Hi, here's the next one: a bench heat press that prints two mugs at once by dye sublimation. It's for small print and gift shops that have outgrown a single press. They want to load one mug while the other is cooking, so the two sides have to run independently. I expect about 3,000 a year. It's a mid-priced trade tool, so cost matters, but we're not chasing the cheapest.

The mugs are the usual coated 11 oz ones: 80 to 82 mm across, 95 mm tall, about 350 g, with handles up to 16 mm wide. A print 180 mm round and 85 mm tall has to come out in one go. The inks want 180 °C for two minutes, some papers 200 °C, with at least 35 kPa over the whole print. One person should get 15 mugs an hour out of it. Closing a side should take no more than 80 N by hand, and it has to stay shut on its own. Our customers' benches are 600 mm deep with a shelf 400 mm above, and everything that moves has to stay inside that. Ready to run, with everything plugged in, it gets 500 mm of width. Keep it under 10 kg so one person can carry it.

It runs off an ordinary 230 V socket through the standard detachable cord with an IEC C13 connector. No single failed part in the controls may let a heater run away. We're a sheet-metal shop with laser, punching, brakes, welding, saws, lathes, mills and a powder line. We buy in castings, mouldings, rubber and silicone work, plating, springs, cable, electronics and standard hardware as needed.

## Design

**What the mug asks for**

A band drawn round a mug presses with its tension divided by radius and width. For 35 kPa on a mug of 41 mm radius and 95 mm length, that is 0.035 × 41 × 95 = 136 N. Friction and an uneven sponge will waste some of it, so I plan for 200 to 230 N at the jaw. I rate the clamp at 400 N, because somebody will close it on a large mug with the setting left for a small one.

A mug that is 2 mm larger needs 6.3 mm more band, so the squeeze must be adjustable.

**Two stations on one axis**

A station consists of a fixed jaw, the heated wrap and a clamp behind it, and takes about 277 mm in line. Two side by side, with their mugs pointing at the operator, need 554 mm of width, and the bench gives 500. Two in a row from front to back need 554 mm plus a 131 mm console, and the bench gives 600.

So the wraps lie end to end across the machine. Each is 126 mm long, with 18 mm between them, and the mugs slide in from the two sides with their handles up. Both stations share one frame, but each has its own switch, start button and controller.

**A soft wrap instead of rigid shells**

Rigid heated half-shells bored for an 82 mm mug would touch an 80 mm mug along a line only. A flexible wrap follows both. From the outside in, it has:
- a 0.5 mm spring stainless shell, which carries the tension
- 9 mm of silicone foam, which evens out the mug's errors and holds the heat in
- a 1 mm silicone heater mat with its wire
- a 0.5 mm silicone ply and a 0.3 mm PTFE liner.

The wrap covers 316 degrees and closes to 78 mm when empty. The handle stands in the gap.

**Heat**

The element is 7.1 m of 0.2 mm stainless wire in 70 runs, each 100 mm long and 3 mm apart. That heats roughly 200 × 100 mm. At 0.72 Ω·mm²/m the wire has 164 Ω, so 230 V gives 323 W cold.

Warming a 350 g mug by 160 K takes about 48 kJ. With some 270 W hot, less perhaps 50 W lost through the foam, that is about 220 s. Two minutes of pressing and half a minute of handling bring the cycle to just over six minutes a side.

**A clamp that locks itself**

A plain screw would hold, but even on a coarse 4 mm pitch, 34 mm of jaw travel is more than eight turns, twice per mug. A push-pull toggle does it in one pull. A 22 mm crank in the lever and 43 mm links drive a 14 mm plunger through 34 mm. The lever stops 5 degrees past centre, where its heel meets the floor of the body's slot, and the squeezed wrap then holds it there.

The wrap pulls about 31 mm below the plunger's axis and cocks the plunger in its 28 mm bore. Greased, at a friction of 0.1, this adds 2 × 0.1 × 230 × 31/28 = 51 N. The toggle's worst leverage is 25 mm and the middle of the grip is 109 mm from the pivot, so even the full jaw force at the worst point takes 281 × 25/109 = 64 N. Dry, the plunger would wedge at a friction of 28/(2 × 31) = 0.45, so the grease is essential.

**Setting the squeeze**

A spindle between plunger and jaw bar lengthens the push. Eight turns out and three in move the jaw 13.75 mm, and a round nut locks the setting. Three turns beyond the eight would shut the gap to about 15 mm, onto a 16 mm handle, and could break a hot mug. So the spindle has a tail with a collar, and a 3 mm pin across the plunger stops the collar at eight turns out. As drawn, the collar stands 10 mm behind the pin, which is eight turns of 1.25 mm. The offset pull bends the spindle. If the clamp is overset I expect 360 N, or 11 N m. On the root of an M10 × 1.25 thread that is about 190 MPa. An M8 would see about 420 MPa, roughly where drawn free-cutting steel yields.

**A frame with a hole for the mug**

Two 3 mm side plates carry a folded front beam, which is also the fixed jaw, and a folded rear beam for the clamps. Each plate is cut away round the wrap and open at the top for the handle. That leaves 27 mm of plate under the cut-out, stiffened by a 30 mm foot flange.

With both clamps at 400 N, each plate carries 400 N at 178 mm above the bench, or 61 N m at that section. Plain bending gives about 110 MPa. If the lopsided angle section is free to bend sideways it reaches about 145 MPa, against a yield of 235.

**Console and faults**

The controls sit in a 1.2 mm steel console with a face sloping at 61 degrees. A C14 inlet with a fuse drawer takes the cord. Each board is to have a relay in series with its triac, so a stuck triac can still be cut off; neither is drawn yet. A 240 °C thermal fuse on the mat backs up both. Console, cover, hatch and wrap shells are wired to earth.

**Making 3,000 a year**

Press tools for the large sheet parts would be slow to pay back, so plates, beams and console are laser-cut, folded and powder-coated. This asks for corner reliefs, and for pressed-in or loose nuts, since the sheet is too thin to tap.

The other families are made as follows:
- The clamp body is sand-cast ductile iron, parted on its middle plane with 1.5 degrees of draft and 2.5 mm of stock under its base.
- The 12,000 links a year justify stamping.
- Spindles, lock nuts and plungers are turned.
- Grips are moulded onto the levers.
- The heater layers are vulcanised into one on a mandrel.

Switches, connectors, cable, rivets and screws are bought.

**Putting it together**

The console is fitted out, wired and closed first. It and the two beams are then screwed between the side plates, and the cross strip and feet follow. Each clamp is riveted up on the bench, given its spindle, stop pin and jaw bar, and screwed to the rear beam. The wraps slide in and are held by four thumb screws each, so a worn one can be changed by hand. The hatch under the console goes on last and reopens the electrics without disturbing the frame.

**Check against the brief**

- **Independent sides:** met, with a switch, start button, controller and clamp each; of the supply, only the inlet and its fuse are shared.
- **Mugs of 80 to 82 mm:** met, with 13.75 mm of adjustment against 6.3 needed.
- **Handles of 16 mm:** met. The gap is 29 mm as drawn and about 19 mm with the spindle eight turns out, at its stop.
- **Print of 180 × 85 mm:** met, with about 200 × 100 mm heated, if the user centres the mug endwise to within 7 mm inward and 0.5 mm outward. There is no end stop yet, and each station needs one: a centred mug ends only 0.5 mm short of the lead patch, whose extra 2 mm would upset the pressure.
- **35 kPa over the whole print:** I estimate a mean of about 45 kPa; the lowest spot is to be tested.
- **180 to 200 °C:** the layers are chosen for 220 °C; to be tested.
- **15 mugs an hour:** about 19 by the working above; to be tested.
- **80 N to close:** met at 64 N, if greased and correctly set.
- **Stays shut:** met, though only about 6 N at the grip frees it.
- **Bench depth:** met, 545 mm with the levers thrown back.
- **Shelf:** met, 345 mm at the top of the swing.
- **Width:** met, about 450 mm over the looped heater leads. With the machine centred in its 500 mm, the mains connector and the bend of its cord have about 100 mm.
- **Mass:** estimated at 8.3 kg; to be weighed.
- **230 V and C13 cord:** met, at 2.8 A cold.
- **Single control fault:** not met yet. The relay covers a stuck triac, but a false sensor reading is left to the thermal fuse, which is too slow for an empty wrap. Each mat needs a second sensor that opens the relay without the controller's help. Its place and trip point, and a board layout with relay and triac, have to be worked out and then tested on an empty wrap. The heater lead will need more cores for the sensor, and a larger connector, so that mains and sensor contacts come no closer together.
- **Cost:** not costed; bought parts and shop hours at 3,000 a year have to be priced before release.

Some weak spots stay open. Heater power falls to about 270 W when hot, which costs heating time. If triac and relay both stay on with an empty wrap, which will take two faults once the second sensor is in, the thermal fuse opens too late to save the wrap; a quicker place for it has to be worked out along with that sensor. The round heater connector has mains and sensor contacts only 2.7 mm apart, so the board must earth its low-voltage side through a stand-off, which its layout has yet to provide.

The model below doesn't have the end stops, the relays and triacs, or the second sensor yet, with its extra cores and larger connector, and I won't release it until they are in.

design.py (build123d, millimetres) builds the pieces and their assembly, and ends with product, the parts list, where each made piece names the folder of its shop programs. Part 1 of 2:

FILE: design.py
"""Dual mug heat press: two heater wraps end to end, each closed by a push-pull toggle clamp."""
from math import asin, cos, degrees, radians, sin, tan

from build123d import *


# Frame
PLATE_T, PLATE_R = 3, 3  # side plates and beams: thickness, inside bend radius
HALF = 142  # centre to a side plate's inner face
DEPTH, TOP = 422, 188
FOOT_D, FOOT_H = 28, 17
FOOT_SEAT, SLEEVE_D, WASHER_D, WASHER_T = 9, 8, 15, 1.2  # the screw clamps through a steel sleeve
FOOT_X, FOOT_Y = (22, 386), 130
FLANGE_W = 30
BEAM_H, BEAM_SCREW_DOWN = 20, 11
FRONT_X, FRONT_W, FRONT_TOP, FRONT_PITCH = 153.5, 43, 186, 21
REAR_X, REAR_W, REAR_TOP, REAR_PITCH = 363.5, 65, 139, 41
CONSOLE_SCREWS = [(27, 54), (83, 171)]
BEAM_SCREWS = [(x + s * pitch / 2, top - BEAM_SCREW_DOWN) for x, top, pitch in ((FRONT_X, FRONT_TOP, FRONT_PITCH), (REAR_X, REAR_TOP, REAR_PITCH)) for s in (-1, 1)]
NOSE_R, NOSE_Z = 22.5, 60  # the side plate's front lobe
PORT_X, PORT_LOW, PORT_HIGH = 99, 43, 129  # its window for the connectors
TOE, WAIST, SHOULDER = (DEPTH, 31), (375, 55), (399, 103)  # its rear edge
CUT_OUT = [(REAR_X - REAR_W / 2 - 1, 124), (283, 69), (205, 45), (152, 60), (132, 111), (141, 144), (166, FRONT_TOP - BEAM_H)]  # three arcs round the mug
STRIP_T, STRIP_W, STRIP_HUB, STRIP_EYE, STRIP_SLOT, STRIP_SLOT_Y = 2, 26, 40, 13, (44, 8), 68
STATION = 72  # centre to the middle of each wrap and clamp
CLINCH = {3: (4.2, 6.3, 1.5), 4: (5.4, 7.9, 2), 6: (8.7, 11, 4)}  # self-clinching nuts by thread: hole, body, height

# Console
SKIN_T, SKIN_R = 1.2, 1.2
SKIN_HALF = HALF - SKIN_T - 0.3
SLOPE, KNEE, FLOOR, BACK = 61, 64, 35, 131
SLOPE_L = (TOP - KNEE) / sin(radians(SLOPE))
BROW = (TOP - KNEE) / tan(radians(SLOPE))
LIP = 18
EAR_Z, EAR_L = 160, 20  # the back cover rests on the end walls by two ears, and props the top
TOP_SCREWS, FLOOR_SCREWS = ([(x, -y), (x, y)] for x, y in ((122, 113), (11, 100)))
HATCH_X, HATCH_SIZE, HATCH_OPENING = 71, (106, 224), (92, 192)  # under the console; it drops out between the side plates' flanges
HATCH_SCREWS = [(HATCH_X + x, y) for x in (-35, 35) for y in (-104, 104)]
PANEL_Y, PANEL_UP = 79.5, 81
OVERLAY_W, OVERLAY_H, OVERLAY_T, FILM_T = 111, 81, 0.5, 0.125
WINDOW_U, WINDOW_W, WINDOW_H = -6, 31, 18
KEY_D, KEY_PITCH, KEY_V = 9, 12, -18
KEYS = [(WINDOW_U + (i - 1.5) * KEY_PITCH, KEY_V) for i in range(4)]
LAMP_D = 3.4
LAMPS = [(WINDOW_U + u, v) for u in (-20.5, 20.5) for v in (2.5, -5)]
ROCKER_X, ROCKER_Y, ROCKER_CUT, COAT = 97, 85, (28, 22), 0.2  # coat: room for the powder on two faces
BUTTON_X, BUTTON_Y, BUTTON_D = 97, 34, 12
INLET, INLET_CUT, INLET_PITCH = (72.5, 66), (27.5, 31.5), 40  # IEC 60320 C14 with fuse drawer
DRAWER = (0, -9, 5)
SOCKET, SOCKET_D, SOCKET_FLATS = (78, 107), 16, 15  # GX16 round connector
PLUG_L = 34
INLET_EARTH, WALL_EARTH, COVER_EARTH, HATCH_EARTH = (114, 62), (114, 92), (-90, 62), (90, 72)  # earth studs

# Terminals of the bought parts
INLET_TABS = [(-7, -10, -26), (7, 4, -26), (0, 10, -26)]  # live behind the fuse, neutral, earth
ROCKER_TABS = [(x, y, -26) for x in (0, 10) for y in (-5.5, 5.5)]
BUTTON_TABS = [(x, 0, -20) for x in (-2.5, 2.5)]
SOCKET_PINS = [(4 * cos(radians(a)), 4 * sin(radians(a)), -14) for a in range(18, 360, 72)]

# Controller board
BOARD_W, BOARD_H, BOARD_T, STANDOFF = 106, 76, 1.6, 8
FACE_H = STANDOFF - 0.1  # display, keys and lamps end just under the membrane
BOARD_HOLES = [(-48, 33), (8, 33), (-34, -33), (8, -33), (49, -10)]
HEADERS = {"mains": (48, 6), "heater": (48, -26), "sensor": (-48, -22), "start": (-20, 33)}
VH_PITCH, XH_PITCH = 7.92, 2.5  # JST VH and XH

# Wrap
WRAP_X, WRAP_Z, WRAP_L, WRAP_GAP = 191, 113, 126, 22  # gap: degrees each side of the top
BORE_R = 39  # closed and empty; about 45 kPa on an 82 mm mug with the spindle as drawn, on 80 mm five turns out, on 78 mm eight
LINER_T, PLY_T, MAT_T, SPONGE_T, SHELL_T, SHELL_R = 0.3, 0.5, 1, 9, 0.5, 2
WIRE_D, WIRE_PITCH, HEATED_L = 0.2, 3, 100  # 7.1 m of stainless wire, 164 ohms: at 230 V, 323 W cold and 276 W hot
FRONT_RUNS, REAR_RUNS, JOG_R = 15, 55, 1  # its runs each side of the lead
LEAD_AT, TAB_ARC, TAB_L = 267, 42, 19  # the tab is an ear of the mat; angles about y, from the top
SPLICE_IN, SPLICE_L, SPLICE_APART, SPLICE_HOLE = 8, 4, 10, 5  # all bare metal ends 6 inside the mouth; apart: degrees each side of the lead
PATCH_T, PATCH_LAP, CORE_D, SENSOR_D = 2, 15, 1, 0.8  # the patch ends where a centred mug begins
CUTOFF_AT, CUTOFF_D, CUTOFF_L, POCKET_ARC, POCKET_L = 316, 4.6, 14, 12, 20  # thermal fuse: over the wire at mid-length, beside the mug's handle
PLY_R = BORE_R + LINER_T
BOND = 0.1  # the uncured silicone that closes round the wire, out to the edges
MAT_R = PLY_R + PLY_T + BOND
WIRE_R = MAT_R - BOND / 2
SPONGE_R = MAT_R + MAT_T
CHORD_R = WIRE_R * cos(asin(WIRE_PITCH / 2 / WIRE_R))  # where the wire turns from run to run
CORE_R = SPONGE_R + 0.35
WRAP_R = SPONGE_R + SPONGE_T + SHELL_T
JAW_GAP = 2 * (WRAP_X - FRONT_X) - FRONT_W
THUMB_X, THUMB_PITCH = JAW_GAP / 2 + 10, 82
RETAINER_W, RETAINER_T = 12, 1.5
JAW, JAW_L, JAW_CHAMFER = 16, WRAP_L + 2, SHELL_R + 0.5
JAW_HOLES = [(THUMB_X - JAW_GAP / 2 - JAW, s * THUMB_PITCH / 2) for s in (-1, 1)]
LEAD_R, LEAD_OUT = 45, 51

# Toggle clamp, about the lever's pivot
PIVOT_X, AXIS_Z = 401, FRONT_TOP - JAW / 2
CRANK, LINK, OVER_CENTRE, SWING = 22, 43, 5, 113
KNUCKLE = (-CRANK * cos(radians(OVER_CENTRE)), -CRANK * sin(radians(OVER_CENTRE)))
LINK_TILT = degrees(asin(-KNUCKLE[1] / LINK))
WRIST = KNUCKLE[0] - LINK * cos(radians(LINK_TILT))
RIVET_D, EYE_D, PLAY, RUNNING = 6, 6.1, 0.2, 0.08
LEVER_T, LEVER_W, LEVER_L, LEVER_RISE = 6, 15, 144, 41
GRIP_D, GRIP_NECK, GRIP_FROM, GRIP_TO = 22, 22, 36, 150
GRIP_KEYS, GRIP_KEY_R = (100, 130), 4  # notches in the lever that the grip fills
LINK_T, LINK_R, LINK_W, LINK_BOW, LINK_FLAT, LINK_RAMP = 2.5, 4, 14, 4.2, 9, 6
PLUNGER_D, PLUNGER_L, TONGUE = 14, 90, 9
BOSS_D, BOSS_FROM, BOSS_TO = 26, -102, -74
WEB_W, LUG_R, RIB_TOP, SLOT_FLOOR, SLOT_FROM = 19, 8, -10.5, -12, -34
LUG_ROOT, LUG_ELBOW = (-14, -26), (LUG_R, -12)
BASE_X, BASE_Z = REAR_X - PIVOT_X, REAR_TOP - AXIS_Z
BASE_L, BASE_W, BASE_T, BASE_SEAT, SEAT_D = 60, 58, 7, 5, 12
DRAFT, STOCK, COVE = 1.5, 2.5, 4
NUT_D, NUT_T = 24, 8
HEX_AF, HEX_T, SPINDLE_L, BORE_L, CHAMFER = 13, 7, 36, 26, 0.8
THREAD_D, THREAD_PITCH, TAP_DRILL = 10, 1.25, 8.8  # the spindle is M10 fine: the wrap pushes from below and bends it
JOURNAL_D, JOURNAL_L, GROOVE_D, GROOVE_W, GROOVE_AT = 10, 11, 7.6, 3.6, 6
PIN_D, PIN_Y = 3, 5.5
TURNS_OUT, TURNS_IN = 8, 3  # the spindle's setting, for mugs of 78 to 83 mm; all out on 82 mm, the jaw pushes 360 N
STOP_PIN_L, STOP_Y, STOP_AT, STOP_BORE = 8, 3.7, BORE_L + 2.5, 50  # a pin across the plunger, behind its thread, stops the spindle at TURNS_OUT
TAIL_D, COLLAR_D, COLLAR_L = 4, 8.4, 3  # the collar passes through the plunger's thread
COLLAR_AT = PIVOT_X + WRIST - PLUNGER_L + STOP_AT + PIN_D / 2 + TURNS_OUT * THREAD_PITCH - (WRAP_X + JAW_GAP / 2 + JAW)  # from the spindle's shoulder

UP = (Align.CENTER, Align.CENTER, Align.MIN)
DOWN = (Align.CENTER, Align.CENTER, Align.MAX)
END = Plane.XZ.offset(HALF)
FACE = Plane((0, 0, KNEE), x_dir=(0, -1, 0), z_dir=(-sin(radians(SLOPE)), 0, cos(radians(SLOPE))))
SIDES = (-1, 1)
PANELS = [FACE.location * Pos(-s * PANEL_Y, PANEL_UP) for s in SIDES]


def bent_line(corners, radius):
    """The edges of a line that is rounded at its corners."""
    points = [Vector(p) for p in corners]
    edges, start = [], points[0]
    for a, b, c in zip(points, points[1:], points[2:]):
        back, on = (a - b).normalized(), (c - b).normalized()
        setback = radius / tan(radians(back.get_angle(on)) / 2)
        edges += [Edge.make_line(start, b + back * setback), Edge.make_tangent_arc(b + back * setback, -back, start := b + on * setback)]
    return [*edges, Edge.make_line(start, points[-1])]


def sheet_section(centre_line, t):
    """The section of a sheet of thickness t."""
    left, right = (Wire(centre_line).offset_2d(t / 2, side=side, closed=False) for side in (Side.LEFT, Side.RIGHT))
    ends = [Edge.make_line(p, min(right @ 0, right @ 1, key=lambda q: (q - p).length)) for p in (left @ 0, left @ 1)]
    return Face(Wire([*left.edges(), *right.edges(), *ends]))


def folded(corners, t, r):
    """The section of a sheet that is folded, to the inside radius r, at the corners of its centre line."""
    return sheet_section(bent_line(corners, r + t / 2), t)


def corner(sketch, x, y):
    return sketch.vertices().sort_by_distance((x, y, 0))[0]


# ---------------------------------------------------------------- frame
def make_side_plate():
    bend_top = FOOT_H + PLATE_T + PLATE_R
    post = [(SHOULDER[0], REAR_TOP + 1), (CUT_OUT[0][0], REAR_TOP + 1)]
    jaw = [(FRONT_X + FRONT_W / 2, z) for z in (FRONT_TOP - BEAM_H, TOP)] + [(BROW, TOP)]
    port = [((PORT_HIGH - KNEE) / tan(radians(SLOPE)), PORT_HIGH), (PORT_X, PORT_HIGH), (PORT_X, PORT_LOW), (2 * NOSE_R, PORT_LOW)]
    with BuildSketch() as outline:
        with BuildLine():
            Polyline((0, NOSE_Z), (0, bend_top), (DEPTH, bend_top), TOE, WAIST, SHOULDER, *post, CUT_OUT[0])
            for i in (0, 2, 4):
                ThreePointArc(CUT_OUT[i:i + 3])
            Polyline(CUT_OUT[-1], *jaw, *port, (2 * NOSE_R, NOSE_Z))
            CenterArc((NOSE_R, NOSE_Z), NOSE_R, 0, 180)
        make_face()
        for point, r in zip([TOE, WAIST, SHOULDER, *post, *jaw, *port], (4, 14, 40, 3, 3, 6, 2, 3, 5, 14, 8, 3)):
            fillet(corner(outline, *point), r)
        with Locations(CONSOLE_SCREWS + BEAM_SCREWS):
            Circle(6.6 / 2, mode=Mode.SUBTRACT)
    y, z = -HALF - PLATE_T / 2, FOOT_H + PLATE_T / 2
    with BuildPart() as plate:
        with BuildSketch(Plane.YZ):
            add(folded([(y, bend_top + 1), (y, z), (FLANGE_W - HALF - PLATE_T, z)], PLATE_T, PLATE_R))
        extrude(amount=DEPTH)
        fillet(plate.edges().filter_by(Axis.Z).group_by(Axis.Y)[-1], 6)
        with Locations([(x, -FOOT_Y, FOOT_H) for x in FOOT_X]):
            Hole(5.5 / 2)
        with BuildSketch(END):
            add(outline.sketch)
        extrude(amount=PLATE_T)
    return plate.part


def make_far_side_plate():
    return mirror(make_side_plate(), Plane.XZ)


def beam(width, pitch, top_holes, thread):
    """A folded tray, open below, with two bolt holes in each end and holes for clinch nuts on top."""
    t, bend = PLATE_T, PLATE_T + PLATE_R
    with BuildPart() as tray:
        with BuildSketch(Plane.XZ):
            x = (width - t) / 2
            add(folded([(-x, -BEAM_H), (-x, -t / 2), (x, -t / 2), (x, -BEAM_H)], t, PLATE_R))
        extrude(amount=HALF - 0.5, both=True)
        with Locations([(0, s * HALF) for s in SIDES]):
            Box(width, 2 * bend, 2 * bend, mode=Mode.SUBTRACT)
        with BuildSketch(Plane.YZ):
            y = HALF - t / 2
            add(folded([(-y, -BEAM_H), (-y, -t / 2), (y, -t / 2), (y, -BEAM_H)], t, PLATE_R))
        extrude(amount=width / 2 - bend, both=True)
        with Locations([(0, s * y, -BEAM_H) for s in SIDES]):  # below their bends the ends fill the channel
            Box(width - 2 * t - 1, t, BEAM_H - bend - 0.5, align=UP)
        with BuildSketch(Plane.XZ):
            with Locations([(s * pitch / 2, -BEAM_SCREW_DOWN) for s in SIDES]):
                Circle(6.6 / 2)
        extrude(amount=HALF, both=True, mode=Mode.SUBTRACT)
        with Locations(top_holes):
            Hole(CLINCH[thread][0] / 2, t)
    return tray.part


FRONT_HOLES = [(WRAP_X - THUMB_X - FRONT_X, s * STATION + k * THUMB_PITCH / 2) for s in SIDES for k in SIDES]
BASE_HOLES = [(i * REAR_PITCH / 2, k * REAR_PITCH / 2) for i in SIDES for k in SIDES]
REAR_HOLES = [(x, s * STATION + y) for s in SIDES for x, y in BASE_HOLES]


def make_front_beam():
    return beam(FRONT_W, FRONT_PITCH, FRONT_HOLES, 4)


def make_rear_beam():
    return beam(REAR_W, REAR_PITCH, REAR_HOLES, 6)


def make_cross_strip():
    with BuildPart() as strip:
        with BuildSketch() as outline:
            RectangleRounded(STRIP_W, 2 * (HALF - PLATE_R - 0.5), 3)
            Circle(STRIP_HUB / 2)
            fillet([v for v in outline.vertices() if 1 < abs(v.Y) < STRIP_HUB / 2], 5)
            Circle(STRIP_EYE / 2, mode=Mode.SUBTRACT)
            with GridLocations(0, 2 * STRIP_SLOT_Y, 1, 2):
                SlotOverall(*STRIP_SLOT, rotation=90, mode=Mode.SUBTRACT)
            with GridLocations(0, 2 * FOOT_Y, 1, 2):
                Circle(5.5 / 2, mode=Mode.SUBTRACT)
        extrude(amount=STRIP_T)
    return strip.part


def make_foot():
    with BuildPart() as foot:
        with BuildSketch(Plane.XZ) as section:
            Polygon((WASHER_D / 2 + 0.8, 0), (FOOT_D / 2 - 1.5, 0), (FOOT_D / 2, FOOT_H), (SLEEVE_D / 2, FOOT_H), (SLEEVE_D / 2, FOOT_SEAT), (WASHER_D / 2 + 0.4, FOOT_SEAT), align=None)
            fillet(corner(section, FOOT_D / 2, 0), 2.5)
        revolve()
    return foot.part


# ---------------------------------------------------------------- console
def display_openings(margin):
    """Window, key and lamp holes about the middle of an overlay."""
    with BuildSketch(mode=Mode.PRIVATE) as openings:
        with Locations((WINDOW_U, 0)):
            RectangleRounded(WINDOW_W + margin, WINDOW_H + margin, 0.8)
        with Locations(KEYS):
            Circle((KEY_D + margin) / 2)
        with Locations(LAMPS):
            Circle((LAMP_D + margin) / 2)
    return openings.sketch


def socket_section(margin):
    with BuildSketch(mode=Mode.PRIVATE) as section:
        Circle((SOCKET_D + margin) / 2)
        Rectangle(SOCKET_FLATS + margin, 2 * SOCKET_D, mode=Mode.INTERSECT)
    return section.sketch


def make_console():
    t, bend, relief = SKIN_T, SKIN_T + SKIN_R, 1.5
    knee = (t / 2, KNEE - t / 2 * tan(radians(90 - SLOPE) / 2))
    brow = (BROW + t / 2 * tan(radians(SLOPE) / 2), TOP - t / 2)
    fold_from, fold_to = 4, SLOPE_L - 5
    with BuildPart() as console:
        with BuildSketch(Plane.XZ):
            add(folded([(LIP, FLOOR + t / 2), (t / 2, FLOOR + t / 2), knee, brow, (BACK, TOP - t / 2)], t, SKIN_R))
        extrude(amount=SKIN_HALF, both=True)
        with BuildSketch(FACE):  # reliefs for the end walls
            with Locations([(s * HALF, (fold_from + fold_to) / 2) for s in SIDES]):
                Rectangle(2 * (bend + 0.6), fold_to - fold_from + 2 * relief)
        extrude(amount=-t, mode=Mode.SUBTRACT)
        with BuildSketch(Plane(FACE.from_local_coords((0, fold_from)), x_dir=(0, 1, 0), z_dir=FACE.y_dir)):
            y = HALF - t / 2
            add(folded([(-y, -bend - 1), (-y, -t / 2), (y, -t / 2), (y, -bend - 1)], t, SKIN_R))
        extrude(amount=fold_to - fold_from)
        low, high = (FACE.from_local_coords((0, v, -bend)) for v in (fold_from, fold_to))
        with BuildSketch(END, END.offset(t - 2 * HALF)):
            Polygon((low.X, FLOOR), (BACK, FLOOR), (BACK, high.Z), (high.X, high.Z), (low.X, low.Z), align=None)
            with Locations(CONSOLE_SCREWS):
                Circle(CLINCH[6][0] / 2, mode=Mode.SUBTRACT)
            with Locations(WALL_EARTH):
                Circle(4 / 2, mode=Mode.SUBTRACT)
            with Locations(SOCKET):  # two flats keep the socket from turning
                add(socket_section(0.2), mode=Mode.SUBTRACT)
            with Locations((BACK, EAR_Z)):
                Rectangle(2 * (t + 0.5), EAR_L + 0.8, mode=Mode.SUBTRACT)
        extrude(amount=-t)
        with BuildSketch(END):
            with Locations(INLET):
                RectangleRounded(*INLET_CUT, 1)
                with GridLocations(INLET_PITCH, 0, 2, 1):
                    Circle(CLINCH[3][0] / 2)
            with Locations(INLET_EARTH):
                Circle(4 / 2)
        extrude(amount=-t, mode=Mode.SUBTRACT)
        with BuildSketch(*PANELS):
            add(display_openings(0.6))
            with Locations(BOARD_HOLES):
                Circle(4.2 / 2)
        extrude(amount=-t, mode=Mode.SUBTRACT)
        with BuildSketch(Plane.XY.offset(TOP)):
            with Locations([(ROCKER_X, s * ROCKER_Y) for s in SIDES]):
                Rectangle(*(size + COAT for size in ROCKER_CUT))
            with Locations([(BUTTON_X, s * BUTTON_Y) for s in SIDES]):
                Circle(BUTTON_D / 2 + 0.1)
            with Locations(TOP_SCREWS):
                Circle(4.5 / 2)
        extrude(amount=-t, mode=Mode.SUBTRACT)
        with Locations([(x, y, FLOOR + t) for x, y in FLOOR_SCREWS]):
            Hole(CLINCH[4][0] / 2, t)
    return console.part


def make_back_cover():
    t = SKIN_T
    x, top, floor = BACK - t / 2, TOP - 1.5 * t, FLOOR - t / 2
    with BuildPart() as cover:
        with BuildSketch(Plane.XZ):
            add(folded([(BACK - LIP + 2, top), (x, top), (x, floor), (4, floor)], t, SKIN_R))
        extrude(amount=SKIN_HALF, both=True)
        with Locations((x, 0, EAR_Z)):
            Box(t, 2 * (HALF - 0.3), EAR_L)
        with Locations([(x, y, top) for x, y in TOP_SCREWS], [(x, y, floor) for x, y in HATCH_SCREWS]):
            Hole(CLINCH[4][0] / 2, t)
        with Locations(Plane.YZ.offset(BACK)), Locations(COVER_EARTH):
            Hole(4 / 2, t)
        with Locations([(x, y, floor) for x, y in FLOOR_SCREWS]):
            Hole(4.5 / 2, t)
        with BuildSketch(Plane.XY.offset(FLOOR)), Locations((HATCH_X, 0)):
            RectangleRounded(*HATCH_OPENING, 6)
        extrude(amount=-t, mode=Mode.SUBTRACT)
    return cover.part


def make_hatch():
    with BuildPart() as hatch:
        with BuildSketch():
            with Locations((HATCH_X, 0)):
                RectangleRounded(*HATCH_SIZE, 4)
                with GridLocations(0, 12, 1, 9):  # vents
                    SlotOverall(50, 3, mode=Mode.SUBTRACT)
            with Locations(HATCH_SCREWS):
                Circle(4.5 / 2, mode=Mode.SUBTRACT)
            with Locations(HATCH_EARTH):
                Circle(4 / 2, mode=Mode.SUBTRACT)
        extrude(amount=SKIN_T)
    return hatch.part


def make_overlay():
    """Self-adhesive, on the membrane: it frames the display, and its holes guide a finger onto the keys."""
    with BuildPart() as overlay:
        with BuildSketch():
            RectangleRounded(OVERLAY_W, OVERLAY_H, 2)
            add(display_openings(0), mode=Mode.SUBTRACT)
        extrude(amount=OVERLAY_T)
    return overlay.part


def make_face_film():
    """The clear, closed membrane on the console: it seals display, lamps and keys, and the keys are pressed through it."""
    with BuildPart() as film:
        with BuildSketch():
            RectangleRounded(OVERLAY_W, OVERLAY_H, 2)
        extrude(amount=FILM_T)
    return film.part


def make_board():
    with BuildPart() as board:
        with BuildSketch():
            RectangleRounded(BOARD_W, BOARD_H, 2)
            with Locations(BOARD_HOLES):
                Circle(3.2 / 2, mode=Mode.SUBTRACT)
        extrude(amount=BOARD_T)
    return board.part


# ---------------------------------------------------------------- wrap
def layer(inner, t, at=180, arc=360 - 2 * WRAP_GAP, y=0, length=WRAP_L):
    """One layer of the wrap, or a part of one: an open cylinder about y."""
    with BuildPart(mode=Mode.PRIVATE) as ring:
        with BuildSketch(Plane.YZ.rotated((0, at - arc / 2, 0))):
            with Locations((y, inner + t / 2)):
                Rectangle(length, t)
        revolve(axis=Axis.Y, revolution_arc=arc)
    return ring.part


def make_liner():
    return layer(BORE_R, LINER_T)


def make_inner_ply():
    return layer(PLY_R, PLY_T)

def make_sponge():
    with BuildPart() as sponge:
        add(layer(SPONGE_R, SPONGE_T))
        add(layer(SPONGE_R, SPONGE_T, CUTOFF_AT, POCKET_ARC, 0, POCKET_L), mode=Mode.SUBTRACT)
    return sponge.part


def make_heater_mat(side):
    with BuildPart() as mat:
        add(layer(MAT_R, MAT_T))
        add(layer(MAT_R, MAT_T, LEAD_AT, TAB_ARC, side * (WRAP_L + TAB_L) / 2, TAB_L))
        with Locations([Rot(Y=LEAD_AT + s * SPLICE_APART) * Pos(0, side * (WRAP_L / 2 - SPLICE_IN), SPONGE_R) for s in SIDES]):
            Hole(SPLICE_HOLE / 2, 2 * MAT_T)
    return mat.part


def make_lead_patch():
    """Seals the splices, and anchors the lead's cores on the back of the tab."""
    return layer(SPONGE_R, PATCH_T, LEAD_AT, TAB_ARC, 0, PATCH_LAP + TAB_L)

def element_path(side):
    """The wire runs to and fro along the wrap: from the lead to the front lip, round the inner end, and from the rear lip back to the lead.
    Gives its start (x along it, y the way that it bends) and its moves: (turn about the wire, angle or length, bend radius)."""
    r, step = WIRE_PITCH / 2, 2 * degrees(asin(WIRE_PITCH / 2 / WIRE_R))
    run, tip, aside = HEATED_L - 2 * WIRE_PITCH, WRAP_L / 2 - SPLICE_IN + SPLICE_L / 2, CHORD_R * tan(radians(SPLICE_APART))
    tail = run + tip - SPLICE_L - 2 * JOG_R - HEATED_L / 2 + r
    jog = [(0, 90, JOG_R), (0, aside - r - 2 * JOG_R, 0), (180, 90, JOG_R)]

    def meander(count):
        return [move for i in range(count - 2) for move in ((0, run, 0), (180 + step * (-1) ** i, 180, r))]

    front = [(0, SPLICE_L, 0), *jog, (0, tail, 0), (-step, 180, r), *meander(FRONT_RUNS)]
    back_leg = [(0, run + WIRE_PITCH, 0), (0, 90, r), (90, (FRONT_RUNS + REAR_RUNS - 2) * step, CHORD_R), (-90, 90, r), (0, run + WIRE_PITCH, 0), (0, 180, r)]
    rear = [*[(-turn, size, radius) for turn, size, radius in meander(REAR_RUNS)], (0, tail, 0), (step, 90, JOG_R), *jog[1:], (0, SPLICE_L, 0)]
    start = Rot(Y=LEAD_AT) * Plane((aside, side * tip, CHORD_R), x_dir=(0, -side, 0), z_dir=(0, 0, -side)).location
    return start, [(side * turn, size, radius) for turn, size, radius in front + back_leg + rear]


def make_element(side):
    start, moves = element_path(side)
    at, edges = start, []
    for turn, size, radius in moves:
        at *= Rot(X=turn)
        edges.append(at * (CenterArc((0, radius), radius, -90, size) if radius else Line((0, 0), (size, 0))).edge())
        at *= Pos(0, radius) * Rot(Z=size) * Pos(0, -radius) if radius else Pos(size)
    with BuildPart() as element:
        with BuildSketch(start * Plane.YZ.location):
            Circle(WIRE_D / 2)
        sweep(path=Wire(edges))
    return element.part


CORES = [(SPLICE_APART, -SPLICE_IN - SPLICE_L / 2), (-SPLICE_APART, 2), (-SPLICE_APART / 2, 4)]  # neutral, live and earth: angle, and where each ends


def make_heater_lead():
    """Bought: the end of the sleeved cable, with its boot and its insulated cores; z = 0 is the wrap's mouth."""
    with BuildPart() as lead:
        with BuildSketch(Plane.XY.offset(TAB_L)), Locations((-CORE_R, 0)):
            Ellipse(1.8, 10)
        with BuildSketch(Plane.XY.offset(32)), Locations((-LEAD_R, 0)):
            Circle(5.5)
        loft()
        with Locations((-LEAD_R, 0, 32)):
            Cylinder(5.5, LEAD_OUT - 32, align=UP)
        for angle, end in CORES:
            with Locations(Rot(Z=angle) * Pos(-CORE_R, 0, end)):
                Cylinder(CORE_D / 2, TAB_L - end, align=UP)
    return lead.part


def make_splice():
    """Bought: crimped on an end of the wire and on a core."""
    with BuildPart() as splice:
        with Locations((0.05 - SPONGE_R, 0)):
            Box(2, 2, SPLICE_L)
        for r, d in ((CHORD_R / cos(radians(SPLICE_APART)), WIRE_D), (CORE_R, CORE_D)):
            with Locations((-r, 0)):
                Hole(d / 2)
    return splice.part


def make_earth_tag():
    """Bought: takes the lead's earth core, and is spot-welded to the shell beside the lead."""
    with BuildPart() as tag:
        with Locations((-WRAP_R, 0, -2)):
            Box(1, 8, 16, align=DOWN)
            Box(6, 3.5, 6, align=DOWN)
        Cylinder(WRAP_R, WRAP_L, mode=Mode.SUBTRACT)
    return tag.part


def make_shell():
    r, a = WRAP_R - SHELL_T / 2, radians(WRAP_GAP)
    leg, top = (JAW_GAP - SHELL_T) / 2, FRONT_TOP - WRAP_Z + SHELL_T / 2
    with BuildLine() as line:
        CenterArc((0, 0), r, 90 + WRAP_GAP, 360 - 2 * WRAP_GAP)
        for s in SIDES:
            add(bent_line([(s * r * sin(a), r * cos(a)), (s * leg, (r - leg * sin(a)) / cos(a)), (s * leg, top), (s * (THUMB_X + RETAINER_W / 2), top)], SHELL_R + SHELL_T / 2))
    with BuildPart() as shell:
        with BuildSketch(Plane.XZ):
            add(sheet_section(line.edges(), SHELL_T))
        extrude(amount=WRAP_L / 2, both=True)
        with Locations((0, 0, top)), GridLocations(2 * THUMB_X, THUMB_PITCH, 2, 2):
            Hole(4.5 / 2, SHELL_T)
    return shell.part


def make_retaining_strip():
    with BuildPart() as strip:
        with BuildSketch():
            RectangleRounded(RETAINER_W, WRAP_L, 1)
            with GridLocations(0, THUMB_PITCH, 1, 2):
                Circle(4.5 / 2, mode=Mode.SUBTRACT)
        extrude(amount=RETAINER_T)
    return strip.part


def make_jaw_bar():
    """About the middle of its rear face."""
    with BuildPart() as bar:
        with Locations((-JAW / 2, 0)):
            Box(JAW, JAW_L, JAW)
        chamfer(bar.edges().filter_by(Axis.Y).group_by(Axis.Z)[-1].sort_by(Axis.X)[0], JAW_CHAMFER)  # clears the fold of the shell's flange
        with Locations(JAW_HOLES):
            Hole(4 / 2)
        with Locations(Plane.YZ):  # seat of the spindle
            Cylinder(JOURNAL_D / 2, JOURNAL_L + 0.5, align=DOWN, mode=Mode.SUBTRACT)
        with Locations((-GROOVE_AT, PIN_Y)):  # a spring pin through the spindle's groove keeps it captive
            Hole(PIN_D / 2)
    return bar.part


# ---------------------------------------------------------------- toggle clamp
def clamp_casting():
    """Parted on its middle plane, with stock under the base."""
    bottom, top, toe = BASE_Z - STOCK, BASE_Z + BASE_T, BASE_X - BASE_L / 2 + 2
    with BuildPart() as body:
        with BuildSketch(Plane.XZ) as web:
            Polygon((toe, top - 2), (LUG_ROOT[0], top - 2), LUG_ROOT, LUG_ELBOW, (LUG_R, LUG_R), (-LUG_R, LUG_R), (-LUG_R, RIB_TOP + 2), (-LUG_R - 3, RIB_TOP),
                    (BOSS_FROM + 3, RIB_TOP), (BOSS_FROM + 3, 1 - BOSS_D / 2), (toe, top + 2), align=None)
            fillet(web.vertices().group_by(Axis.Y)[-1], LUG_R - 0.01)
            fillet([corner(web, *LUG_ROOT), corner(web, *LUG_ELBOW)], 4)
        extrude(amount=WEB_W / 2 + COVE, both=True, taper=DRAFT)
        with BuildSketch(Plane.YZ):  # the flanks run into the base with a radius
            with Locations([(s * (WEB_W + BASE_W) / 2, top - 0.6 + BASE_W / 2) for s in SIDES]):
                RectangleRounded(BASE_W, BASE_W, COVE)
        extrude(amount=BOSS_FROM, both=True, mode=Mode.SUBTRACT)
        with BuildSketch(Plane.XZ):
            with Locations((BASE_X, (top + bottom) / 2)):
                RectangleRounded(BASE_L, top - bottom, 1.5)
        extrude(amount=BASE_W / 2, both=True, taper=DRAFT)
        with BuildSketch() as boss:
            lean = BOSS_D / 2 * tan(radians(2 * DRAFT))
            Polygon((BOSS_FROM, 0), (BOSS_TO, 0), (BOSS_TO - lean, BOSS_D / 2), (BOSS_FROM + lean, BOSS_D / 2), align=None)
            fillet(boss.vertices().group_by(Axis.Y)[-1], 2)
        revolve(axis=Axis.X)
    return body.part


def make_clamp_body():
    with BuildPart() as body:
        add(clamp_casting())
        split(bisect_by=Plane.XY.offset(BASE_Z))
        with BuildSketch(Plane.XY.offset(SLOT_FLOOR)):
            SlotOverall(-2 * SLOT_FROM, LEVER_T + 2 * PLAY)
        extrude(amount=2 * LUG_R - SLOT_FLOOR, mode=Mode.SUBTRACT)
        with Locations([(BASE_X + x, y, BASE_Z + BASE_T + 1) for x, y in BASE_HOLES]):
            CounterBoreHole(6.6 / 2, SEAT_D / 2, BASE_T + 1 - BASE_SEAT)
        with Locations(Plane.YZ.offset(BOSS_FROM)):
            Cylinder(PLUNGER_D / 2, BOSS_TO - BOSS_FROM, align=UP, mode=Mode.SUBTRACT)
        with Locations(Plane.XZ):
            Hole(EYE_D / 2)
    return body.part


def make_lever():
    with BuildPart() as lever:
        with BuildSketch(Plane.XZ) as outline:
            Circle(LEVER_W / 2)
            with Locations(KNUCKLE):
                Circle(KNUCKLE[1] - SLOT_FLOOR)  # the heel stops the toggle just past centre
            make_hull()
            with Locations(Pos(KNUCKLE) * Rot(Z=180 - LEVER_RISE) * Pos(LEVER_L / 2)):
                SlotOverall(LEVER_L, LEVER_W)
            with Locations([Pos(KNUCKLE) * Rot(Z=180 - LEVER_RISE) * Pos(at, s * (LEVER_W + GRIP_KEY_R) / 2) for at in GRIP_KEYS for s in SIDES]):
                Circle(GRIP_KEY_R, mode=Mode.SUBTRACT)
            with Locations((0, 0), KNUCKLE):
                Circle(EYE_D / 2, mode=Mode.SUBTRACT)
        extrude(amount=LEVER_T / 2, both=True)
    return lever.part


BLADE = Plane((KNUCKLE[0], 0, KNUCKLE[1]), x_dir=(0, 1, 0), z_dir=(-cos(radians(LEVER_RISE)), 0, sin(radians(LEVER_RISE))))


def make_grip():
    with BuildPart() as grip:
        with Locations(BLADE.offset(GRIP_FROM)):
            Cylinder(GRIP_D / 2, GRIP_TO - GRIP_FROM, align=UP)
        rims = grip.edges().filter_by(GeomType.CIRCLE).sort_by(Axis.Z)
        fillet(rims[-1], 7)
        fillet(rims[0], 1.5)
        with BuildSketch(BLADE.offset(GRIP_NECK)):
            RectangleRounded(LEVER_T + 3, LEVER_W + 3, 3)
        extrude(amount=GRIP_FROM - GRIP_NECK + 2)
        add(make_lever(), mode=Mode.SUBTRACT)
    return grip.part


def make_link():
    """About its front eye, bowed toward +z; its edge meets a lug of the body when the lever is open."""
    y = LINK_T / 2
    with BuildPart() as link:
        with BuildSketch(Plane.XZ):
            add(folded([(-LINK_W, y), (LINK_FLAT, y), (LINK_FLAT + LINK_RAMP, y + LINK_BOW), (LINK - LINK_FLAT - LINK_RAMP, y + LINK_BOW), (LINK - LINK_FLAT, y), (LINK + LINK_W, y)], LINK_T, LINK_R))
        extrude(amount=LINK_W, both=True)
        with BuildSketch(), Locations((LINK / 2, 0)):
            SlotCenterToCenter(LINK, LINK_W)
        extrude(amount=LINK_T + LINK_BOW, mode=Mode.INTERSECT)
        with Locations((0, 0), (LINK, 0)):
            Hole(EYE_D / 2)
    return link.part


def make_plunger():
    """About its eye, along -x."""
    with BuildPart() as plunger:
        with Locations(Plane.YZ.offset(-PLUNGER_L)):
            Cylinder((PLUNGER_D - RUNNING) / 2, PLUNGER_L + LINK_W / 2, align=UP)
        chamfer(plunger.edges().filter_by(GeomType.CIRCLE), CHAMFER)
        with Locations([(0, s * (LEVER_T + PLUNGER_D) / 2) for s in SIDES]):
            Box(2 * TONGUE, PLUNGER_D, PLUNGER_D, mode=Mode.SUBTRACT)
        with Locations(Plane.XZ):
            Hole(EYE_D / 2)
        with Locations(Plane.YZ.offset(-PLUNGER_L)):  # the spindle's thread
            Cylinder(THREAD_D / 2, BORE_L, align=UP, mode=Mode.SUBTRACT)
            Cylinder(TAP_DRILL / 2, STOP_BORE, align=UP, mode=Mode.SUBTRACT)
        with Locations((STOP_AT - PLUNGER_L, STOP_Y)):  # the stop pin, flush within the plunger
            Hole(PIN_D / 2)
    return plunger.part


def make_spindle():
    """About the shoulder that bears on the jaw bar; the thread points to +z."""
    with BuildPart() as spindle:
        with BuildSketch():
            RegularPolygon(HEX_AF / 2, 6, major_radius=False)
        extrude(amount=HEX_T)
        Cylinder(THREAD_D / 2, HEX_T + SPINDLE_L, align=UP)
        Cylinder((JOURNAL_D - RUNNING) / 2, JOURNAL_L, align=DOWN)
        chamfer([spindle.edges().sort_by(Axis.Z)[i] for i in (0, -1)], CHAMFER)
        Cylinder(TAIL_D / 2, COLLAR_AT, align=UP)
        with Locations((0, 0, COLLAR_AT)):  # meets the stop pin
            Cylinder(COLLAR_D / 2, COLLAR_L, align=UP)
        with Locations((0, 0, -GROOVE_AT)):
            Cylinder(JOURNAL_D / 2, GROOVE_W, mode=Mode.SUBTRACT)
            Cylinder(GROOVE_D / 2, GROOVE_W)
    return spindle.part


def make_lock_nut():
    with BuildPart() as nut:
        Cylinder(NUT_D / 2, NUT_T, align=UP)
        chamfer(nut.edges().filter_by(GeomType.CIRCLE), CHAMFER)  # the rim is knurled
        Hole(THREAD_D / 2)
    return nut.part


# ---------------------------------------------------------------- bought parts
def make_screw(d, length, head_d, head_h, socket=0):
    """A socket cap screw, or a pan head with a cross recess."""
    with BuildPart() as screw:
        Cylinder(head_d / 2, head_h, align=UP)
        fillet(screw.edges().sort_by(Axis.Z)[-1], 0.6 if socket else head_h / 2)
        Cylinder(d / 2, length, align=DOWN)
        with BuildSketch(Plane.XY.offset(head_h)):
            if socket:
                RegularPolygon(socket / 2, 6, major_radius=False)
            else:
                Rectangle(d, d / 4)
                Rectangle(d / 4, d)
        extrude(amount=-head_h / 2, mode=Mode.SUBTRACT)
    return screw.part


def make_nut(d, across_flats, height):
    with BuildPart() as nut:
        with BuildSketch():
            RegularPolygon(across_flats / 2, 6, major_radius=False)
            Circle(d / 2, mode=Mode.SUBTRACT)
        extrude(amount=height)
    return nut.part


def make_round(bore, *steps):
    """Washers, studs, stand-offs and clinch nuts: steps of (diameter, from, to) along z."""
    with BuildPart() as piece:
        for d, z0, z1 in steps:
            with Locations((0, 0, z0)):
                Cylinder(d / 2, z1 - z0, align=UP)
        if bore:
            Hole(bore / 2)
    return piece.part


def make_rivet(grip):
    """Orbit-riveted to a set height, so that the eyes on it stay free."""
    with BuildPart() as rivet:
        with BuildSketch(Plane.XZ):
            with BuildLine():
                Polyline((5.25, 0), (RIVET_D / 2, 0), (RIVET_D / 2, -grip), (5.25, -grip))
                TangentArc((0, -grip - 3.6), (5.25, -grip), tangent=(1, 0))
                Line((0, -grip - 3.6), (0, 3.6))
                TangentArc((0, 3.6), (5.25, 0), tangent=(1, 0))
            make_face()
        revolve()
    return rivet.part


def make_thumb_screw():
    with BuildPart() as screw:
        add(make_round(0, (4, -8, 0), (10, 0, 2.5), (14, 2.5, 10)))
        fillet(screw.edges().sort_by(Axis.Z)[-1], 1)
        with Locations((0, 0, 2.5)), PolarLocations(7.2, 20):
            Cylinder(0.6, 8, align=UP, mode=Mode.SUBTRACT)
    return screw.part


def make_rocker_switch():
    length, width = (size - 0.2 for size in ROCKER_CUT)
    with BuildPart() as switch:
        Box(32, 25.5, 2.5, align=UP)
        chamfer(switch.edges().group_by(Axis.Z)[-1], 1)
        Box(length, width, 18, align=DOWN)
        with BuildSketch(Plane.XZ):  # snap barbs
            Polygon((-length / 2 - 0.7, -SKIN_T - COAT), (-length / 2, -7), (length / 2, -7), (length / 2 + 0.7, -SKIN_T - COAT), align=None)
        extrude(amount=4, both=True)
        with Locations(ROCKER_TABS):
            Box(0.8, 6.3, 8, align=UP)
        with Locations((0, 0, -8)):
            Box(25.5, 19, 11, align=UP, mode=Mode.SUBTRACT)
    return switch.part


def make_rocker():
    with BuildPart() as rocker:
        with BuildSketch(Plane.XZ):
            Circle(12.5)
            Polygon((-13, -2), (13, -2), (13, 14), (0, 6), (-13, 3), align=None, mode=Mode.INTERSECT)
        extrude(amount=9.4, both=True)
    return rocker.part


def make_push_button():
    with BuildPart() as button:
        Cone(8.8, 7.2, 11, align=UP)
        Cylinder(BUTTON_D / 2, 14, align=DOWN)
        with Locations(BUTTON_TABS):
            Box(0.5, 2.8, 6, align=UP)
        with Locations((0, 0, 11)):
            Hole(5.6, 7.5)
    return button.part


def make_button_cap():
    with BuildPart() as cap:
        add(make_round(0, (11, 6, 17.5)))
        fillet(cap.edges().sort_by(Axis.Z)[-1], 1)
    return cap.part


def make_inlet():
    """IEC 60320 C14, with a 5 x 20 fuse in the drawer under it."""
    width, height = (size - 0.4 for size in INLET_CUT)
    with BuildPart() as inlet:
        with BuildSketch() as flange:
            Polygon((-25, 0), (-15, -19), (15, -19), (25, 0), (15, 19), (-15, 19), align=None)
            fillet(flange.vertices(), 3)
            with GridLocations(INLET_PITCH, 0, 2, 1):
                Circle(3.4 / 2, mode=Mode.SUBTRACT)
        extrude(amount=3)
        with BuildSketch():
            RectangleRounded(30, 35, 2)
        extrude(amount=5)
        with BuildSketch():
            RectangleRounded(width, height, 1)
        extrude(amount=-18)
        with BuildSketch(Plane.XY.offset(5)) as mouth:
            with Locations((0, 6)):
                Rectangle(24.4, 16.4)
            chamfer(mouth.vertices().group_by(Axis.Y)[-1], 4.5)
        extrude(amount=-17, mode=Mode.SUBTRACT)
        with Locations((-7, 4, -12), (7, 4, -12), (0, 8, -12)):
            Box(2, 4, 15, align=UP)
        with Locations(DRAWER):
            Box(24.4, 10.4, 20.2, align=DOWN, mode=Mode.SUBTRACT)
        with Locations(INLET_TABS):
            Box(0.8, 4.8, 8, align=UP)
    return inlet.part


def make_fuse_drawer():
    with BuildPart() as drawer:
        Box(24, 10, 20, align=DOWN)
        with Locations((0, 2.4, -14)):
            Box(20.4, 10, 5.2, mode=Mode.SUBTRACT)
    return drawer.part


def make_socket():
    with BuildPart() as socket:
        add(make_round(0, (SOCKET_D, 0, 8), (19, 0, 2)))
        extrude(socket_section(0), -9)
        with Locations(SOCKET_PINS):
            Cylinder(1, 5, align=UP)
    return socket.part


def make_plug():
    with BuildPart() as plug:
        add(make_round(0, (18.5, 2.5, 10), (14, 10, 25), (12, 25, PLUG_L)))
        with Locations((0, 0, 2.5)):
            Cylinder(SOCKET_D / 2, 5.5, align=UP, mode=Mode.SUBTRACT)
            with PolarLocations(9.5, 24):
                Cylinder(0.5, 7.5, align=UP, mode=Mode.SUBTRACT)
        with Locations((0, 0, 30)):  # cable clamp and its two screws
            Box(5, 18, 6)
            with GridLocations(0, 13.5, 1, 2):
                Cylinder(2, 8, rotation=(0, 90, 0))
    return plug.part


def make_display():
    with BuildPart() as display:
        Box(WINDOW_W - 0.6, WINDOW_H - 0.6, FACE_H, align=UP)
        with BuildSketch(Plane.XY.offset(FACE_H)), GridLocations(9.6, 0, 3, 1):
            with GridLocations(0, 5.6, 1, 3):
                Rectangle(4, 1.1)
            with GridLocations(5.4, 5.6, 2, 2):
                Rectangle(1.1, 4.4)
        extrude(amount=-0.4, mode=Mode.SUBTRACT)
    return display.part


def make_key():
    with BuildPart() as key:
        add(make_round(0, (3.5, 0, 5), (KEY_D - 0.6, 5, FACE_H)))
        chamfer(key.edges().sort_by(Axis.Z)[-1], 3, 0.8, reference=key.faces().sort_by(Axis.Z)[-1])  # the film presses on its crown only
        Box(6, 6, 3.5, align=UP)
    return key.part


def make_lamp():
    with BuildPart() as lamp:
        add(make_round(0, (4, 0, 4.5), (3, 4.5, FACE_H)))
        fillet(lamp.edges().sort_by(Axis.Z)[-1], 1.4)
    return lamp.part


def make_ring_terminal():
    with BuildPart() as terminal:
        add(make_round(4.3, (8, 0, 0.8)))
        with Locations((0, 8)):
            Box(3.5, 9, 0.8, align=UP)
        with Locations((0, 11)):
            Box(3.5, 6, 3, align=UP)
    return terminal.part


# ---------------------------------------------------------------- assembly
def end_wall(side, x, z, out=0):
    """A place on the plane where a side plate meets the frame, its z pointing outward."""
    return Plane((x, side * (HALF + out), z), x_dir=(-side, 0, 0), z_dir=(0, side, 0)).location


def point(place, *local):
    return list((place * Pos(*local)).position)


def wire(colour, start, end, d=1.8):
    """A wire between two terminals, each (place, point), leaving both along the place's -z."""
    (a, p), (b, q) = start, end
    return {"d": d, "finish": f"{colour} plastic", "through": [["frame", point(a, *p), list(-a.z_axis.direction)], ["frame", point(b, *q), list(b.z_axis.direction)]]}


def fuse_wire(wrap, side, start, end, aside):
    """A PTFE-insulated lead of the thermal fuse: round the wrap's unpressed margin, then along its lip; aside (degrees) takes it past the fuse."""
    inward, places = Vector(0, -side, 0), [(CUTOFF_AT - 12, WRAP_L / 2 - 12), (CUTOFF_AT + aside, WRAP_L / 2 - 24), *[(CUTOFF_AT + aside, -CUTOFF_L / 2)] * bool(aside)]
    ways = [(Rot(Y=CUTOFF_AT - 12) * Pos(1)).position, inward, inward]
    on_mat = [["frame", point(wrap * Rot(Y=at), 0, side * y, CORE_R + 0.3), way] for (at, y), way in zip(places, ways)]
    return {"d": CORE_D, "finish": "brown plastic", "through": [["frame", point(start), inward], *on_mat, ["frame", point(end), -inward if aside else inward]]}


if __name__ == "__main__":
    FLIP = Rot(X=180)
    LINK_Y = LEVER_T / 2 + PLAY
    LINK_GRIP, LUG_GRIP = 2 * (LINK_Y + LINK_T), WEB_W
    clamps = [Pos(PIVOT_X, s * STATION, AXIS_Z) for s in SIDES]
    wraps = [Pos(WRAP_X, s * STATION, WRAP_Z) for s in SIDES]
    leads = [p * Rot(Y=LEAD_AT - 270) * Rot(X=-90 * s) * Pos(0, 0, WRAP_L / 2) for p, s in zip(wraps, SIDES)]
    jaws = [Pos(WRAP_X + JAW_GAP / 2 + JAW, s * STATION, AXIS_Z) for s in SIDES]
    strips = [p * Pos(k * THUMB_X, 0, FRONT_TOP - WRAP_Z + SHELL_T) for p in wraps for k in SIDES]

    feet = [Pos(x, s * FOOT_Y) for x in FOOT_X for s in SIDES]
    boards = [p * Pos(0, 0, -STANDOFF - BOARD_T) for p in PANELS]
    rockers = [Pos(ROCKER_X, s * ROCKER_Y, TOP) for s in SIDES]
    buttons = [Pos(BUTTON_X, s * BUTTON_Y, TOP) for s in SIDES]
    sockets = [end_wall(s, *SOCKET) for s in SIDES]
    inlet = end_wall(-1, *INLET)
    hatch = Pos(0, 0, FLOOR - 2 * SKIN_T)
    earths = [end_wall(-1, *INLET_EARTH), *[end_wall(s, *WALL_EARTH) for s in SIDES], Plane.YZ.offset(BACK).location * Pos(COVER_EARTH), hatch * Pos(HATCH_EARTH) * FLIP]
    cover_screws = [Pos(x, y, TOP) for x, y in TOP_SCREWS] + [Pos(x, y, FLOOR - SKIN_T) * FLIP for x, y in FLOOR_SCREWS] + [hatch * Pos(at) * FLIP for at in HATCH_SCREWS]
    cutoffs = [p * Rot(Y=CUTOFF_AT) * Pos(0, 0, SPONGE_R + CUTOFF_D / 2) * Rot(X=-90 * s) for p, s in zip(wraps, SIDES)]

    cap_screw, m3_screw, m4_screw, m5_screw = make_screw(6, 12, 10, 6, 5), make_screw(3, 6, 5.6, 2.4), make_screw(4, 6, 8, 1.2), make_screw(5, 20, 9.5, 3.7)

    clinch_m3, clinch_m4, clinch_m6 = (make_round(d, (shank, -0.9, 0), (body, 0, h)) for d, (shank, body, h) in CLINCH.items())
    foot, console, overlay, board, display, key, lamp = make_foot(), make_console(), make_overlay(), make_board(), make_display(), make_key(), make_lamp()
    shell, sponge, liner, strip, thumb_screw, jaw = make_shell(), make_sponge(), make_liner(), make_retaining_strip(), make_thumb_screw(), make_jaw_bar()
    body, lever, grip, link, plunger, spindle, lock_nut = make_clamp_body(), make_lever(), make_grip(), make_link(), make_plunger(), make_spindle(), make_lock_nut()

    assembly = Compound(children=[
        Pos() * make_side_plate(),  # Side plate-1
        Pos() * make_far_side_plate(),  # Far side plate-1
        Pos(FRONT_X, 0, FRONT_TOP) * make_front_beam(),  # Front beam-1
        Pos(REAR_X, 0, REAR_TOP) * make_rear_beam(),  # Rear beam-1
        *[Pos(FRONT_X + x, y, FRONT_TOP - PLATE_T) * FLIP * clinch_m4 for x, y in FRONT_HOLES],  # Wrap nut
        *[Pos(REAR_X + x, y, REAR_TOP - PLATE_T) * FLIP * clinch_m6 for x, y in REAR_HOLES],  # Clamp nut
        *[end_wall(s, x, z, PLATE_T) * make_screw(6, 10, 10, 6, 5) for s in SIDES for x, z in CONSOLE_SCREWS],  # Frame screw
        *[end_wall(s, x, z, PLATE_T) * cap_screw for s in SIDES for x, z in BEAM_SCREWS],  # Beam screw
        *[end_wall(s, x, z, -PLATE_T) * FLIP * make_nut(6, 10, 5.2) for s in SIDES for x, z in BEAM_SCREWS],  # Beam nut
        Pos(FOOT_X[1], 0, FOOT_H + PLATE_T) * make_cross_strip(),  # Cross strip-1
        *[p * foot for p in feet],  # Foot
        *[p * Pos(0, 0, FOOT_SEAT) * make_round(5.3, (SLEEVE_D, 0, FOOT_H - FOOT_SEAT)) for p in feet],  # Foot sleeve
        *[p * Pos(0, 0, FOOT_SEAT - WASHER_T) * make_round(5.3, (WASHER_D, 0, WASHER_T)) for p in feet],  # Foot washer
        *[p * Pos(0, 0, FOOT_SEAT - WASHER_T) * FLIP * m5_screw for p in feet],  # Foot screw
        *[p * Pos(0, 0, FOOT_H + PLATE_T + under) * make_nut(5, 8, 4.7) for p, under in zip(feet, (0, 0, STRIP_T, STRIP_T))],  # Foot nut
        Pos() * console,  # Console-1
        Pos() * make_back_cover(),  # Back cover-1
        hatch * make_hatch(),  # Hatch-1
        *[end_wall(s, x, z, -SKIN_T) * FLIP * clinch_m6 for s in SIDES for x, z in CONSOLE_SCREWS],  # Console nut
        *[p * m4_screw for p in cover_screws],  # Cover screw
        *[p * Pos(0, 0, -2 * SKIN_T) * FLIP * clinch_m4 for p in cover_screws],  # Cover nut
        *[p * make_face_film() for p in PANELS],  # Face film
        *[p * Pos(0, 0, FILM_T) * overlay for p in PANELS],  # Overlay
        *[p * Pos(hole) * FLIP * make_round(3, (4.2, 0, STANDOFF)) for p in PANELS for hole in BOARD_HOLES],  # Stand-off
        *[p * board for p in boards],  # Controller board
        *[p * Pos(hole) * FLIP * m3_screw for p in boards for hole in BOARD_HOLES],  # Board screw
        *[p * Pos(WINDOW_U, 0, BOARD_T) * display for p in boards],  # Display
        *[p * Pos(u, v, BOARD_T) * key for p in boards for u, v in KEYS],  # Key
        *[p * Pos(u, v, BOARD_T) * lamp for p in boards for u, v in LAMPS],  # Lamp
        *[p * make_rocker_switch() for p in rockers],  # Mains switch
        *[p * make_rocker() for p in rockers],  # Rocker
        *[p * make_push_button() for p in buttons],  # Start switch
        *[p * make_button_cap() for p in buttons],  # Start button
        *[p * Pos(0, 0, -SKIN_T) * FLIP * make_nut(BUTTON_D, 15, 2.5) for p in buttons],  # Button nut
        inlet * make_inlet(),  # Mains inlet-1
        inlet * Pos(DRAWER) * make_fuse_drawer(),  # Fuse drawer-1
        inlet * Pos(DRAWER) * Pos(0, 0, -14) * Rot(Y=90) * make_round(0, (5.2, -10, 10)),  # Fuse-1
        *[inlet * Pos(s * INLET_PITCH / 2, 0, 3) * m3_screw for s in SIDES],  # Inlet screw
        *[inlet * Pos(s * INLET_PITCH / 2, 0, -SKIN_T) * FLIP * clinch_m3 for s in SIDES],  # Inlet nut
        *[p * FLIP * make_round(0, (4, 0, 8)) for p in earths],  # Earth stud
        *[p * FLIP * Pos(0, 0, SKIN_T) * make_round(4.3, (8, 0, 0.9)) for p in earths],  # Toothed washer
        *[p * FLIP * Pos(0, 0, SKIN_T + 0.9) * Rot(Z=180) * make_ring_terminal() for p in earths],  # Earth terminal
        *[p * FLIP * Pos(0, 0, SKIN_T + 1.7) * make_nut(4, 7, 3.2) for p in earths],  # Earth nut
        *[p * make_socket() for p in sockets],  # Heater socket
        *[p * Pos(0, 0, -SKIN_T) * FLIP * make_nut(SOCKET_D, 19, 3) for p in sockets],  # Socket nut
        *[p * make_plug() for p in sockets],  # Heater plug
        *[p * shell for p in wraps],  # Wrap shell
        *[p * sponge for p in wraps],  # Sponge
        wraps[0] * make_heater_mat(-1),  # Heater mat-1
        wraps[1] * make_heater_mat(1),  # Far heater mat-1
        wraps[0] * make_element(-1),  # Heating element-1
        wraps[1] * make_element(1),  # Far heating element-1
        *[p * make_heater_lead() for p in leads],  # Heater lead
        *[p * Pos(0, s * (WRAP_L + TAB_L - PATCH_LAP) / 2) * make_lead_patch() for p, s in zip(wraps, SIDES)],  # Lead patch
        *[p * Rot(Z=s * SPLICE_APART) * Pos(0, 0, -SPLICE_IN) * make_splice() for p in leads for s in SIDES],  # Splice
        *[p * Pos(-SPONGE_R - SENSOR_D / 2) * make_round(0, (SENSOR_D, -WRAP_L / 2, TAB_L)) for p in leads],  # Thermocouple
        *[p * make_round(0, (CUTOFF_D, -CUTOFF_L / 2, CUTOFF_L / 2)) for p in cutoffs],  # Thermal fuse
        *[p * make_earth_tag() for p in leads],  # Earth tag
        *[p * make_inner_ply() for p in wraps],  # Inner ply
        *[p * liner for p in wraps],  # Liner
        *[p * strip for p in strips],  # Retaining strip
        *[p * Pos(0, s * THUMB_PITCH / 2, RETAINER_T) * thumb_screw for p in strips for s in SIDES],  # Thumb screw
        *[p * jaw for p in jaws],  # Jaw bar
        *[p * Pos(-GROOVE_AT, PIN_Y, -JAW / 2) * make_round(PIN_D / 2, (PIN_D, 0, JAW)) for p in jaws],  # Jaw pin
        *[p * Rot(Y=90) * spindle for p in jaws],  # Spindle
        *[p * Pos(WRIST - PLUNGER_L) * Rot(Y=-90) * lock_nut for p in clamps],  # Lock nut
        *[p * Pos(WRIST) * plunger for p in clamps],  # Plunger
        *[p * Pos(WRIST - PLUNGER_L + STOP_AT, STOP_Y, -STOP_PIN_L / 2) * make_round(PIN_D / 2, (PIN_D, 0, STOP_PIN_L)) for p in clamps],  # Stop pin
        *[p * body for p in clamps],  # Clamp body
        *[p * Pos(BASE_X + x, y, BASE_Z + BASE_SEAT) * cap_screw for p in clamps for x, y in BASE_HOLES],  # Clamp screw
        *[p * lever for p in clamps],  # Lever
        *[p * grip for p in clamps],  # Grip
        *[p * Pos(WRIST) * Rot(Y=LINK_TILT) * Rot(X=-90 * s) * Pos(0, 0, LINK_Y) * link for p in clamps for s in SIDES],  # Link
        *[p * Pos(x, -LINK_GRIP / 2, z) * Rot(X=90) * make_rivet(LINK_GRIP) for p in clamps for x, z in (KNUCKLE, (WRIST, 0))],  # Link rivet
        *[p * Pos(0, -LUG_GRIP / 2) * Rot(X=90) * make_rivet(LUG_GRIP) for p in clamps],  # Pivot rivet
    ])

    def made(name, material, finish, **more):
        return {name: {"folder": name.lower().replace(" ", "_"), "material": material, "finish": finish, **more}}

    def thread(male, d, pitch, start, end):
        return {"male": male, "d": d, "pitch": pitch, "from": start, "to": end}

    def copies(name, count, station=None):
        """The names of a piece's copies, or of the count that belong to one station."""
        first = count * (station - 1) if station else 0
        return [f"{name}-{first + i + 1}" for i in range(count)]

    def put(names, way, travel=30):
        return {"put": [names] if isinstance(names, str) else names, "from": list(way), "travel": travel}

    def wound(name):
        return {"put": [name], "in_place": "wound"}
